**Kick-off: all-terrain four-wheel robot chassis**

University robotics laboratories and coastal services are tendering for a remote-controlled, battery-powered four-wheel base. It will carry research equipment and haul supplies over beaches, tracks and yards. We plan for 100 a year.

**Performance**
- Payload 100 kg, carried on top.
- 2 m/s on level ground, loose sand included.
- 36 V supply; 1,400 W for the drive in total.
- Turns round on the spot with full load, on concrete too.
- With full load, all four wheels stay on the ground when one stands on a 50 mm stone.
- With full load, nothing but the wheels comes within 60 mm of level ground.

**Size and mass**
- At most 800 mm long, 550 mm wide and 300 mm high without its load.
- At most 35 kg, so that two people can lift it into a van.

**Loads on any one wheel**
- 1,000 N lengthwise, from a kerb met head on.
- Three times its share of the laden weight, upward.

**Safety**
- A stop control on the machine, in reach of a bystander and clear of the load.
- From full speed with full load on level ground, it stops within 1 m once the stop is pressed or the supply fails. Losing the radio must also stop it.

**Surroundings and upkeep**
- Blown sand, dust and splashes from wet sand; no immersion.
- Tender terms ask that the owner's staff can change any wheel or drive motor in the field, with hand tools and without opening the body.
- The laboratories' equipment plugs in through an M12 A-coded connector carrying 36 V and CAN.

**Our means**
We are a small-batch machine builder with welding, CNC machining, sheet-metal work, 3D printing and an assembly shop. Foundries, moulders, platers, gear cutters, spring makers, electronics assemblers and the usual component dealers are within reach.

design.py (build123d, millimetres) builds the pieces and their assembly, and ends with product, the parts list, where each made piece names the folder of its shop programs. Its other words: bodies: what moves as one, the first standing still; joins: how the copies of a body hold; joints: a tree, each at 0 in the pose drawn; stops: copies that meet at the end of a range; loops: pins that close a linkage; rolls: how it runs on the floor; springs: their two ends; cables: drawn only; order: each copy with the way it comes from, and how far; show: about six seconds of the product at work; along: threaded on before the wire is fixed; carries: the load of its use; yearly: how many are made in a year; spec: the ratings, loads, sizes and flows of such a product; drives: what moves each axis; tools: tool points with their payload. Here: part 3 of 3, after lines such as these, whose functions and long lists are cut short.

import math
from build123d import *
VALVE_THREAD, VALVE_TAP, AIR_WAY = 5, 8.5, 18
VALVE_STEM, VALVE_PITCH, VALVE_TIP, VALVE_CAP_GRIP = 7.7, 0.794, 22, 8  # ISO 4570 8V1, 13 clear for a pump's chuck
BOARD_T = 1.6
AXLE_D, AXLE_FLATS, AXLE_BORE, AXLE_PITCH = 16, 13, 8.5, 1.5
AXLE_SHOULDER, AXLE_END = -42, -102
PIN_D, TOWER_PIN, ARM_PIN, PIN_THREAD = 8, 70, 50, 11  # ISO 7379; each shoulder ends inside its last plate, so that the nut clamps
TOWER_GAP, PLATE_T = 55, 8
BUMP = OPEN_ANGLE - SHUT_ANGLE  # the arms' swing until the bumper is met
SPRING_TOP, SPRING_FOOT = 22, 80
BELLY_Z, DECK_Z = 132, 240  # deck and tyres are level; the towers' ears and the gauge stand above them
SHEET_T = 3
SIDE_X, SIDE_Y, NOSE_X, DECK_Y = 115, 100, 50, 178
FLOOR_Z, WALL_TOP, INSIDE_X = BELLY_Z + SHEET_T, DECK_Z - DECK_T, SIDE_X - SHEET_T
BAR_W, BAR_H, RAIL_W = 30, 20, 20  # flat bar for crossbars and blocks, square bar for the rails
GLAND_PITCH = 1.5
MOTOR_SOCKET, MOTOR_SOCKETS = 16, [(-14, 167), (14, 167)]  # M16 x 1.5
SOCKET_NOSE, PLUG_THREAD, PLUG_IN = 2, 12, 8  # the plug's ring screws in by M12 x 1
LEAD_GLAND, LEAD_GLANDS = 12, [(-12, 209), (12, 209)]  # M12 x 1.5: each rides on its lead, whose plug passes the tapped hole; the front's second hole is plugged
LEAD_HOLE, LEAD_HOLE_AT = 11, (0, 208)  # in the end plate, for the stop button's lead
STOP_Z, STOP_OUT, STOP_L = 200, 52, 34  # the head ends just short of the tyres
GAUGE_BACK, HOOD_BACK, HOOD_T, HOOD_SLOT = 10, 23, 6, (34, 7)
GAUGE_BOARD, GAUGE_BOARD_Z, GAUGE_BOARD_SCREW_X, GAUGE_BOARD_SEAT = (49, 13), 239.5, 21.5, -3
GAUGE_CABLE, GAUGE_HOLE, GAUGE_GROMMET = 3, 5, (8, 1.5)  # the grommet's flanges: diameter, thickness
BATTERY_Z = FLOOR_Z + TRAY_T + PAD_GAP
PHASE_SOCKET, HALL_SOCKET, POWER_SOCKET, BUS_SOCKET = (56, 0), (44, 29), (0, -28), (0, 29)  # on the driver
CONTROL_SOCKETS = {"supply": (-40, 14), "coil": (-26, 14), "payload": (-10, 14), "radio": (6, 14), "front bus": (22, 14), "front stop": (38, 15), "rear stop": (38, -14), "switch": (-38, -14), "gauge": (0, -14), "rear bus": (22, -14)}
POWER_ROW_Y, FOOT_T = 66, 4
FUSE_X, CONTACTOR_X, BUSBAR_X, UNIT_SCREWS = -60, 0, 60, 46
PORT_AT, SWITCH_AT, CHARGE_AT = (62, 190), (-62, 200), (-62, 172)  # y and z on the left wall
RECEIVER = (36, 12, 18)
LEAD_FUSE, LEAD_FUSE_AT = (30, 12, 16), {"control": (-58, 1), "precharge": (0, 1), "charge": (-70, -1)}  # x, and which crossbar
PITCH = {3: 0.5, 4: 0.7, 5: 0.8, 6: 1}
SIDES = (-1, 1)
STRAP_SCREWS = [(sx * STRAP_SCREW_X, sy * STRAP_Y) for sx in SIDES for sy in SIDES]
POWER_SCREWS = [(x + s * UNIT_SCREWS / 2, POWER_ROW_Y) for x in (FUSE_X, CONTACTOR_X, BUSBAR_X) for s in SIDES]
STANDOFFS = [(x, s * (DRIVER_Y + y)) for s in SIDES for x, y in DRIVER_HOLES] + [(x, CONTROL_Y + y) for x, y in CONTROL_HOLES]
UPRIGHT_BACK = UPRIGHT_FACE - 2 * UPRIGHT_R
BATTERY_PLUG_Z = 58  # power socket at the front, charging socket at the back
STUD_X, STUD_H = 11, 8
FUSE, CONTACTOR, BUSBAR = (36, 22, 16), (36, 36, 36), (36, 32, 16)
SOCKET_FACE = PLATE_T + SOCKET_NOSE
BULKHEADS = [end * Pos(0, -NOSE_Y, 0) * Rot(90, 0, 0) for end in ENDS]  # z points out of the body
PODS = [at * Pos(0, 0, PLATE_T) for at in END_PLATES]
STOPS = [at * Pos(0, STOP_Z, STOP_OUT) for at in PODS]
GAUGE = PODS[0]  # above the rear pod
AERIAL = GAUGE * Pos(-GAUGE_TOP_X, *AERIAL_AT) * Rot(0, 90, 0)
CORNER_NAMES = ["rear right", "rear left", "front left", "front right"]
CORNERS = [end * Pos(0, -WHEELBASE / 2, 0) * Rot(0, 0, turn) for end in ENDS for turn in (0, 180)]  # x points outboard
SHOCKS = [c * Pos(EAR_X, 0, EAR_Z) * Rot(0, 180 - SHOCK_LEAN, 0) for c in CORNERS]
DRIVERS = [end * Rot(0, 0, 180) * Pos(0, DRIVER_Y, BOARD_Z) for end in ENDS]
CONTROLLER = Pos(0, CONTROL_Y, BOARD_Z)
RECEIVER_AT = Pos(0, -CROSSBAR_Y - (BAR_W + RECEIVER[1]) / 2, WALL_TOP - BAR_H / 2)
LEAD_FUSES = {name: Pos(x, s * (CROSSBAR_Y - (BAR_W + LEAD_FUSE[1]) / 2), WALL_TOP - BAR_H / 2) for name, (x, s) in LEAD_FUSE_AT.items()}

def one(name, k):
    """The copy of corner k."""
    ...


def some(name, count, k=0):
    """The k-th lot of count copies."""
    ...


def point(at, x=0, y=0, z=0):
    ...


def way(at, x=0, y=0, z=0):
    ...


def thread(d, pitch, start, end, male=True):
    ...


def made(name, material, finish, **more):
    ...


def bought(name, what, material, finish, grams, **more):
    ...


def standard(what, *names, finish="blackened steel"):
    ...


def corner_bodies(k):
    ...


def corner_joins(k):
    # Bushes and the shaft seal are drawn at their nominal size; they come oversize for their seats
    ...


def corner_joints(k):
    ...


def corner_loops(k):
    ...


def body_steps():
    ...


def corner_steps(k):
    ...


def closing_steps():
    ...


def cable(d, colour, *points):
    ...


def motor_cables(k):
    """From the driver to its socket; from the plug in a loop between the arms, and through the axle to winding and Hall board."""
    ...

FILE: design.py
def body_cables():
    up, down, top = (0, 0, 1), (0, 0, -1), WALL_TOP - BAR_H - 5  # cables pass under the crossbars at this height
    over, plug = WALL_TOP - 14, BATTERY_Z + BATTERY_PLUG_Z  # and over the battery at this

    def stud(x, unit, dx, dy=0):
        return x + dx, POWER_ROW_Y + dy, FLOOR_Z + unit[2] + STUD_H - 2

    def socket(name):
        return point(CONTROLLER, *CONTROL_SOCKETS[name], BOARD_T + 2)

    def forward(name, x):
        return [(socket(name), up), ((x, -50, top - 4), (0, 0.5, 1)), ((x, -25, over), (0, 1, 0)), ((x, 30, over), (0, 1, 0))]

    def fuse_end(name, side, heading):
        return point(LEAD_FUSES[name], side * LEAD_FUSE[0] / 2), (heading, 0, 0)

    def to_driver(e, place, dx=0):
        return point(DRIVERS[e], place[0] + dx, place[1], BOARD_T + 2), down

    def through_gland(e, n, aside=0):
        x, z = LEAD_GLANDS[n]
        return [(point(BULKHEADS[e], x + aside, z, out), way(BULKHEADS[e], z=1)) for out in (-RAIL_W - 5, PLATE_T + 21)]

    def to_stop(e, n):
        """Through the gland and the end plate into the back of the switch."""
        return [*through_gland(e, n), (point(PODS[e], *LEAD_HOLE_AT, -PLATE_T / 2), way(PODS[e], z=1)), (point(STOPS[e], z=-STOP_L), way(STOPS[e], z=1))]
    power = [cable(5.5, "red", ((-55, 43, plug), (0, 1, 0)), (stud(FUSE_X, FUSE, -STUD_X), down)),
             cable(5.5, "red", (stud(FUSE_X, FUSE, STUD_X), up), (stud(CONTACTOR_X, CONTACTOR, -STUD_X), (1, 0, 0))),
             cable(5.5, "red", (stud(CONTACTOR_X, CONTACTOR, STUD_X), (1, 0, 0)), (stud(BUSBAR_X, BUSBAR, -STUD_X, 9), down)),
             cable(5.5, "black", ((-45, 43, plug), (0, 1, 0)), ((-20, 58, plug), (1, 0, 0)), ((25, 57, plug - 4), (1, 0, -0.2)), (stud(BUSBAR_X, BUSBAR, -STUD_X, -9), down))]
    for colour, s in (("red", 1), ("black", -1)):
        power += [cable(4.5, colour, (stud(BUSBAR_X, BUSBAR, 0, 9 * s), up), ((32 + 4 * s, 86 + 4 * s, 192), (-1, 0.6, 0)), to_driver(1, POWER_SOCKET, 3.6 * s)),
                  cable(4.5, colour, (stud(BUSBAR_X, BUSBAR, STUD_X, 9 * s), up), ((BUSBAR_X + 5 * s, 52, top - 2), (0, -0.6, 1)), ((BUSBAR_X + 5 * s, 25, over), (0, -1, 0)), ((BUSBAR_X + 5 * s, -30, over), (0, -1, 0)),
                        ((40 + 5 * s, -66, top - 8), (-0.6, -0.7, -0.4)), to_driver(0, POWER_SOCKET, 3.6 * s))]
    return [*power,
            cable(1.6, "red", *forward("supply", -34), fuse_end("control", 1, -1)),
            cable(2.4, "red", fuse_end("control", -1, -1), ((-80, 54, top), down), (stud(FUSE_X, FUSE, STUD_X), (1, 0.3, -1))),
            cable(1.6, "black", *forward("supply", -31), ((20, 52, top - 4), (1, 0.2, -0.5)), (stud(BUSBAR_X, BUSBAR, -STUD_X, -9), down)),
            cable(3, "grey", *forward("coil", -24), ((-8, POWER_ROW_Y - 12, FLOOR_Z + CONTACTOR[2]), down)),
            cable(1.6, "orange", *forward("coil", -20), fuse_end("precharge", -1, 1)),
            cable(2.4, "orange", fuse_end("precharge", 1, 1), ((27, 56, top), down), (stud(CONTACTOR_X, CONTACTOR, STUD_X), (-0.5, 0.3, -1))),
            cable(3.5, "grey", *forward("payload", -12), ((-45, PORT_AT[0] - 6, top - 3), (-1, 0.3, -0.5)), ((SHEET_T + 11 - SIDE_X, *PORT_AT), (-1, 0, 0))),
            cable(3.5, "black", *forward("front stop", 38), ((38, 66, top), (0, 1, 0)), ((26, 110, top), (-0.5, 1, 0)), *to_stop(1, 0)),
            cable(3.5, "black", (socket("rear stop"), up), ((28, -125, top - 4), (-0.3, -1, 0.1)), *to_stop(0, 1)),
            cable(2.5, "grey", (socket("radio"), up), ((18, -68, top - 2), (0.5, -1, 0.2)), ((28, -92, top), (0.3, -1, 0.2)), (point(RECEIVER_AT, RECEIVER[0] / 2), (-1, 0, 0))),
            cable(3, "grey", *forward("front bus", 18), ((0, 70, top - 4), (-0.2, 1, -0.2)), to_driver(1, BUS_SOCKET)),
            cable(3, "grey", (socket("rear bus"), up), ((14, -115, 185), (-0.2, -1, 0)), to_driver(0, BUS_SOCKET)),
            cable(2.5, "grey", (socket("switch"), up), ((31 - SIDE_X, *SWITCH_AT), (-1, 0, 0))),
            cable(2, "red", ((-47, -43, plug), (0, -1, 0)), ((-44, -55, top), up), fuse_end("charge", 1, -1)),
            cable(2, "red", fuse_end("charge", -1, -1), ((-90, -47, top - 6), down), ((14 - SIDE_X, CHARGE_AT[0], CHARGE_AT[1] + 3.8), (-1, 0, 0))),
            cable(2, "black", ((-53, -43, plug), (0, -1, 0)), ((14 - SIDE_X, CHARGE_AT[0], CHARGE_AT[1] - 3.8), (-1, 0, 0))),
            cable(GAUGE_CABLE, "black", (socket("gauge"), up), ((-5, -125, top - 4), (-0.2, -1, 0.1)), *through_gland(0, 0, 1),
                  *[(point(GAUGE, 0, GAUGE_BOARD_Z, z), (0, -1, 0)) for z in (-GAUGE_BACK - 2, GAUGE_BOARD_SEAT)]),
            cable(1.8, "black", (point(RECEIVER_AT, y=-RECEIVER[1] / 2), (0, -1, 0)), *through_gland(0, 0, -1.8), (point(AERIAL, z=-8, y=-10, x=12), (0, -0.6, 1)), (point(AERIAL), (1, 0, 0)))]


FOUR = range(len(CORNERS))
BAR_ALLOY, SHEET_ALLOY, BLACK, BRIGHT = "aluminium 6061-T6", "aluminium 5052-H32", "black anodised", "aluminium"
STATOR = "hub motor stator 114 x 36, 27 slots, class H, wound for 36 V 350 W, 1 N m/A"
STOP_BUTTON = "latching mushroom stop switch with round contact body and potted lead, IP67, M16 x 1, head 30, 2 NC, 60 V 3 A"
SHOCK = "coil-over shock absorber 100 x 24 with lined eyes 12: valved, gas-charged oil damper of 2 kN s/m with rebound buffer, spring 63 N/mm preloaded 0.5, bumper polyurethane 90 Shore A"
FLANGED_BUSH = ("flanged plain bush 12 x 14 x 9, flange 20, plastic", "filled pa6 with solid lubricant", "dark grey plastic", 0.77)
MOTOR_POLES = "3 contacts of 30 A and 6 of 2 A, IP67"


def lift(*corners):
    return {f"{name} upper arm": 0.9 * BUMP * (k in corners) for k, name in enumerate(CORNER_NAMES)}


product = {
    "name": "All-terrain four-wheel robot chassis",
    "yearly": 100,
    "pieces": {
        **made("Floor", SHEET_ALLOY, BLACK),
        **made("Deck", SHEET_ALLOY, BRIGHT),
        **made("Right wall", SHEET_ALLOY, "black paint"),
        **made("Left wall", SHEET_ALLOY, "black paint"),
        **made("Vent filter", "foam", "black foam"),
        **made("Crossbar", BAR_ALLOY, BRIGHT),
        **made("Corner block", BAR_ALLOY, BRIGHT),
        **made("End rail", BAR_ALLOY, BLACK),
        **made("Bulkhead", BAR_ALLOY, BLACK),
        **made("End plate", BAR_ALLOY, BLACK),
        **made("Tower post", BAR_ALLOY, BLACK),
        **made("Gauge case", "PA12", "black plastic"),
        **made("Gauge lens", "acrylic", "#c8683c plastic"),
        **made("Upper arm", BAR_ALLOY, BLACK),
        **made("Lower arm", BAR_ALLOY, BLACK),
        **made("Upright", BAR_ALLOY, BLACK),
        **made("Torque plate", "structural steel S355", "zinc steel"),
        **made("Lashing eye", "structural steel S355", "zinc steel"),
        **made("Stop pod", "PA12", "black plastic"),
        **made("Tower sleeve", BAR_ALLOY, "dark grey anodised"),
        **made("Arm sleeve", BAR_ALLOY, "dark grey anodised"),
        **made("Long spacer", BAR_ALLOY, "dark grey anodised"),
        **made("Short spacer", BAR_ALLOY, BRIGHT),
        **made("Axle", "alloy steel 42CrMo4", "blackened steel", threads=[thread(AXLE_D, AXLE_PITCH, AXLE_END, UPRIGHT_BACK - 1)]),
        **made("Stator carrier", BAR_ALLOY, BRIGHT),
        **made("Rim", BAR_ALLOY, BLACK),
        **made("Inner cover", BAR_ALLOY, BLACK),
        **made("Outer cover", BAR_ALLOY, BLACK),
        **made("Bearing cup", BAR_ALLOY, BLACK),
        **made("Battery tray", SHEET_ALLOY, BRIGHT),
        **made("Battery strap", SHEET_ALLOY, BRIGHT),
        **made("Battery pad", "foam", "black foam"),
        **made("Driver board", "FR4", "green"),
        **made("Control board", "FR4", "green"),
        **made("Hall board", "FR4", "green"),
        **made("Gauge board", "FR4", "green"),
        **bought("Tyre", "tubeless pneumatic tyre 75/60-6, 240 x 75, 90 kg", "rubber", "black rubber", 750),
        **bought("Tyre valve", "screw-in tyre valve M5 with sealing ring, hexagon 8, stem 8V1, 22 long", "brass", "nickel", 8,
                 threads=[thread(VALVE_THREAD, PITCH[VALVE_THREAD], 0, -7), thread(VALVE_STEM, VALVE_PITCH, VALVE_TIP, VALVE_TIP - 11)]),
        **bought("Valve cap", "tyre valve cap 8V1", "pa6", "black plastic", 0.4, threads=[thread(VALVE_STEM, VALVE_PITCH, -VALVE_CAP_GRIP, 0, False)]),
        **bought("Stator stack", STATOR, "laminated silicon steel", "steel", 860),
        **bought("Stator winding", STATOR, "copper", "copper", 405),
        **bought("Magnet ring", "hub motor rotor ring 126 x 39, 30 magnets N42SH", "steel ring with neodymium magnets", "nickel", 595),
        **bought("Shock body", SHOCK, "aluminium", BRIGHT, 42),
        **bought("Shock rod", SHOCK, "steel rod, aluminium seat and eye", BRIGHT, 42),
        **bought("Shock spring", SHOCK, "spring steel", "zinc steel", 86),
        **bought("Preload ring", SHOCK, "aluminium", BRIGHT, 5.5),
        **bought("Lock ring", SHOCK, "aluminium", BRIGHT, 5.5),
        **bought("Bumper", SHOCK, "polyurethane rubber", "black rubber", 2),
        **bought("Shaft seal", "rotary shaft seal 20 x 35 x 7, type AS, nbr", "rubber", "black rubber", 10),
        **bought("Grommet", "push-in sleeve grommet for an 8.5 hole and a 6.5 cable, nbr", "rubber", "black rubber", 0.3),
        **bought("Shaft circlip", "shaft circlip DIN 471 20 x 1.2, groove 19 x 1.3", "spring steel", "blackened steel", 1.3, flexible=True),
        **bought("Bore circlip", "bore circlip DIN 472 42 x 1.75, groove 44.5 x 1.85", "spring steel", "blackened steel", 5.4, flexible=True),
        **bought("Wave washer", "wave spring washer 15.5 x 21 x 0.3, 2 high when free, 40 N at 1", "spring steel", "bright steel", 0.4, flexible=True),
        **bought("Key", "parallel key DIN6885 A 6 x 6 x 14, steel C45", "steel C45", "bright steel", 3.6),
        **bought("Arm bush", *FLANGED_BUSH),
        **bought("Upright bush", *FLANGED_BUSH),
        **bought("Tower pin", "shoulder screw 8 x 70, M6, ISO 7379, 12.9", "alloy steel 12.9", "blackened steel", 35, threads=[thread(6, 1, -TOWER_PIN - 2.6, -TOWER_PIN - PIN_THREAD)]),
        **bought("Arm pin", "shoulder screw 8 x 50, M6, ISO 7379, 12.9", "alloy steel 12.9", "blackened steel", 27, threads=[thread(6, 1, -ARM_PIN - 2.6, -ARM_PIN - PIN_THREAD)]),
        **bought("Pin nut", "serrated flange nut M6, class 8, zinc plated, DIN 6923", "steel, class 8", "zinc steel", 3.8, threads=[thread(6, 1, 0, 6, False)]),  # 7 N m
        **bought("Motor socket", f"motor panel socket M16 x 1.5 with lead, {MOTOR_POLES}", "pa6", "black plastic", 9,
                 threads=[thread(MOTOR_SOCKET, GLAND_PITCH, SOCKET_FACE, 0), thread(PLUG_THREAD, 1, SOCKET_FACE, SOCKET_FACE - PLUG_IN - 0.5, False)]),
        **bought("Motor plug", f"moulded motor plug 13 with lead and locking ring M12 x 1, {MOTOR_POLES}", "pa6", "black plastic", 8, threads=[thread(PLUG_THREAD, 1, -PLUG_IN, 0)]),
        **bought("Battery", "lithium-ion battery pack 36 V 12 Ah, 10S4P of 25 A cells, with 100 A protection board and thermistor", "cells in shrink sleeve", "blue plastic", 2200),
        **bought("Gland plug", "blanking plug M12 x 1.5 with sealing ring, thread 8 long", "pa6", "black plastic", 1.6, threads=[thread(LEAD_GLAND, GLAND_PITCH, -8, 0)]),
        **bought("Fuse holder", "bolt-down fuse holder with 80 A 58 V fuse", "pa6", "black plastic", 35),
        **bought("Lead fuse", "in-line holder with mini blade fuse 5 A 58 V", "pa6", "black plastic", 8),
        **bought("Contactor", "DC contactor 60 V 100 A, coil 36 V 3 W", "pa6", "black plastic", 120),
        **bought("Distribution block", "distribution block, 2 poles, 3 studs M5 each, 100 A", "pa6", "red plastic", 60),
        **bought("Receiver", "radio receiver 2.4 GHz, 5 V, serial output, with aerial socket", "ABS", "black plastic", 12),
        **bought("Aerial", "sleeve dipole aerial 2.4 GHz, 3 x 50, on a coaxial lead with plug", "brass in shrink sleeve", "black plastic", 2),
        **bought("Seam bead", "seam sealant, neutral silicone, black, gunned in", "silicone", "black rubber", 0.6),
        **bought("Gauge grommet", "rubber grommet for a 5 mm hole, 5 x 3, 1.5 mm panel", "rubber", "black rubber", 0.19, flexible=True),
        **bought("Thermal pad", "silicone thermal gap pad 14 x 48 x 6, self-adhesive", "silicone", "grey rubber", 11),
        **bought("Stop button", STOP_BUTTON, "pa6", "black plastic", 10, threads=[thread(16, 1, -0.5, -9.5)]),
        **bought("Stop button head", STOP_BUTTON, "pa6", "red plastic", 6),
        **bought("Main switch", "panel push button 16 mm, latching, flush, 3 A", "stainless steel 304", "stainless steel", 16, threads=[thread(16, 1, 0, -15)]),
        **bought("Charge socket", "GX aviation connector, 16 mm panel socket, 2 pins, 125 V, 7 A", "zinc alloy, nickel plated", "nickel", 12, threads=[thread(16, 1, 0, 11.5)]),
        **bought("Socket cap", "dust cap for a GX16 socket", "rubber", "black rubber", 1.5),
        **bought("Panel nut", "hex lock nut M16x1, 19 across flats, 2.5 high", "brass", "nickel", 2.4, threads=[thread(16, 1, 0, 2.5, False)]),
        **bought("Payload port", "circular connector M12 A, 5 pins, panel, rear mount, 60 V, 4 A", "brass", "nickel", 17, threads=[thread(16, 1.5, 10, 0), thread(12, 1, 10, 2, False)]),
        **bought("Port nut", "hex lock nut M16x1.5, 19 across flats, 3 high", "brass", "nickel", 2.8, threads=[thread(16, 1.5, 0, 3, False)]),
        **bought("Port cap", "screw plug for an M12 socket", "pa6", "black plastic", 1.3, threads=[thread(12, 1, 4, 10)]),
        **standard("ISO7380 M3x6", "Hall screw", "Board screw"),
        **standard("ISO7380 M4x10", "Deck screw", "Side screw", "Outer cover screw", "Cup screw", "Strap screw", "Switchgear screw", "Pod screw"),
        **standard("ISO7380 M4x12", "Lashing screw"),
        **standard("ISO7380 M5x12", "Facet screw", "Floor screw", "Torque screw"),
        **standard("ISO7380 M6x20", "Rail screw", "Inner post screw", "Outer post screw"),
        **standard("ISO10642 M4x10", "Inner cover screw"),
        **standard("TAPPING 2.2x6.5", "Gauge board screw"),
        **standard("ISO7380 M3x12", "Gauge screw"),
        **standard("INSERT M3x6", "Gauge insert", finish="brass"),
        **standard("ISO7089 M16", "Axle washer", finish="zinc steel"),  # 300 HV
        **standard("ISO10511 M16x1.5", "Axle nut", finish="zinc steel"),  # 50 N m
        **standard("GLAND M12", "Lead gland", finish="black plastic"),  # the gauge's has a seal with two holes, for the aerial's lead too
        **standard("CLINCH M4", "Clinch nut", finish="zinc steel"),
        **standard("STANDOFF M3x8", "Standoff", finish="zinc steel"),
        # Each bearing is one sealed unit with C3 play, listed as its two rings
        **standard("BEARING 6004", "Main bearing inner ring", "Main bearing outer ring", finish="steel"),
        **standard("BEARING 6202", "Tip bearing inner ring", "Tip bearing outer ring", finish="steel"),
    },
    "bodies": {"frame": ["Floor-1"], **{name: members for k in FOUR for name, members in corner_bodies(k).items()}},
    # Screws in tapped holes are set with threadlocker; the wheels' covers, the cups and the body's other seams lie in sealant; the motor's leads are potted in the grommets
    # and laced to the carrier, and the room behind the gauge's board is filled with silicone. None of it is listed as a join
    "joins": [
        *[join for k in FOUR for join in corner_joins(k)],
        *[[name, "Floor-1", "press"] for name in some("Clinch nut", len(STRAP_SCREWS + POWER_SCREWS)) + some("Standoff", len(STANDOFFS))],  # clinched: the sheet flows into their undercuts
        *[[name, "Gauge case-1", "press"] for name in some("Gauge insert", 2)],  # knurled, and melted in
        *[[name, "Floor-1", "glue"] for name in some("Thermal pad", 4)],
        ["Receiver-1", "Crossbar-1", "glue"],  # on foam tape, like the fuses
        *[[one("Lead fuse", k), f"Crossbar-{SIDES.index(side) + 1}", "glue"] for k, (_, side) in enumerate(LEAD_FUSE_AT.values())],
        ["Vent filter-1", "Left wall-1", "glue"], ["Vent filter-2", "Right wall-1", "glue"], ["Gauge lens-1", "Gauge case-1", "glue"],
        *[[name, one("Bulkhead", k // 2), "glue"] for k, name in enumerate(some("Seam bead", 4))],
        ["Aerial-1", "Gauge case-1", "glue"], ["Gauge grommet-1", "Gauge case-1", "snap"],
        ["Battery pad-1", "Battery tray-1", "glue"], ["Battery pad-2", "Battery-1", "glue"], ["Socket cap-1", "Charge socket-1", "press"],
    ],
    "joints": [joint for k in FOUR for joint in corner_joints(k)],
    "loops": [loop for k in FOUR for loop in corner_loops(k)],
    "stops": [{"joint": f"{name} upper arm", "at": at, "between": [one(piece, k), one("Shock body", k)]} for k, name in enumerate(CORNER_NAMES) for at, piece in ((0, "Shock rod"), (round(BUMP, 2), "Bumper"))],
    "springs": [{"copy": one("Shock spring", k), "from": [f"{name} shock", point(SHOCKS[k], z=SPRING_TOP)], "to": [f"{name} shock rod", point(SHOCKS[k], z=SPRING_FOOT)]} for k, name in enumerate(CORNER_NAMES)],
    # Direct drive at 1 N m an ampere through 0.63 ohm, hot: 10 N m at 10 A and 24 at 24 A; the controller holds the wheels to 160 rpm, 2 m/s.
    "drives": [{"joint": f"{name} wheel", "by": [one("Stator stack", k), one("Magnet ring", k)], "rated": 10, "peak": 24, "speed": 960, "brake": False} for k, name in enumerate(CORNER_NAMES)],
    "rolls": {"along": [0, 1, 0], "wheels": [[f"{name} wheel", one("Tyre", k)] for k, name in enumerate(CORNER_NAMES)]},
    "tools": [{"on": "Deck-1", "at": [0, 0, DECK_Z], "payload_kg": 100}],
    "carries": [{"on": ["Deck-1"], "newtons": 1000}],
    # Rails
    #   36 V, 70 A: battery, 80 A fuse, contactor, distribution block, and an XT60 plug on each driver (10 and 6 mm2). Each driver keeps to 35 A, which gives 350 W
    #     a wheel at 160 rpm; peak torque at that speed would take 86 A in all, still under the pack's 100 A.
    #   36 V, 1.5 A: from behind the fuse through a 5 A lead fuse to the control board, its slow 3 A fuse and the main switch; it feeds the contactor's coil,
    #     the payload port through a 1.5 A fuse, and through a slow 250 mA fuse, the precharge resistor and a second lead fuse the contactor's output.
    #   12 V 0.5 A (gates, relays), 5 V 0.1 A (Hall switches) and 3.3 V (logic, CAN): made on each driver. 5 V 0.5 A (receiver) and 3.3 V (logic, CAN, gauge): made on the control board.
    #   42 V, 3.5 A: charge socket through a third lead fuse to the battery's own charging port.
    # Loads
    #   Each motor: one half of the driver at its end, 24 A peak, by an MR30 plug, the socket in the bulkhead and three 1.5 mm2 cores of its motor cable.
    #   Each Hall board with the winding's thermistor: the same driver, by a six-pin plug and six thin cores of that cable.
    #   Braking: two relays a motor on its driver, whose contacts short the windings unless the driver has its supply and the enable line is high. They also drop
    #     above 45 V, so that with a full or tripped battery the braking energy stays in the windings.
    #   Stop buttons, in series: one contact of each breaks the contactor's coil and the precharge, the other the drivers' enable line in the two bus cables; each alone drops the relays.
    #   Receiver, gauge, main switch, payload port (36 V and CAN): a plug each on the control board. There is no fan.
    "cables": [*[lead for k in FOUR for lead in motor_cables(k)], *body_cables()],
    "order": [*body_steps(), *[step for k in FOUR for step in corner_steps(k)], *closing_steps()],
    "show": [
        {"move": {"roll": 200}, "seconds": 1},
        {"move": {"roll": 330, **lift(3)}, "seconds": 0.7},
        {"move": {"roll": 460, **lift(2)}, "seconds": 0.7},
        {"move": {"roll": 620, **lift()}, "seconds": 0.7},
        {"move": {"roll": 780, **lift(0)}, "seconds": 0.7},
        {"move": {"roll": 910, **lift(1)}, "seconds": 0.7},
        {"move": {"roll": 1100, **lift()}, "seconds": 1.5},
    ],
    "spec": {"size": [470, 690, None], "grams": 25000, "volts": 36, "watts": 1400,
             "loads": [{"on": "Rim-4", "newtons": 1000, "way": [0, -1, 0]}, {"on": "Rim-4", "newtons": 1000, "way": [0, 0, 1]}]},  # a kerb met head on, and three times a laden wheel's load at the 35 kg limit
}
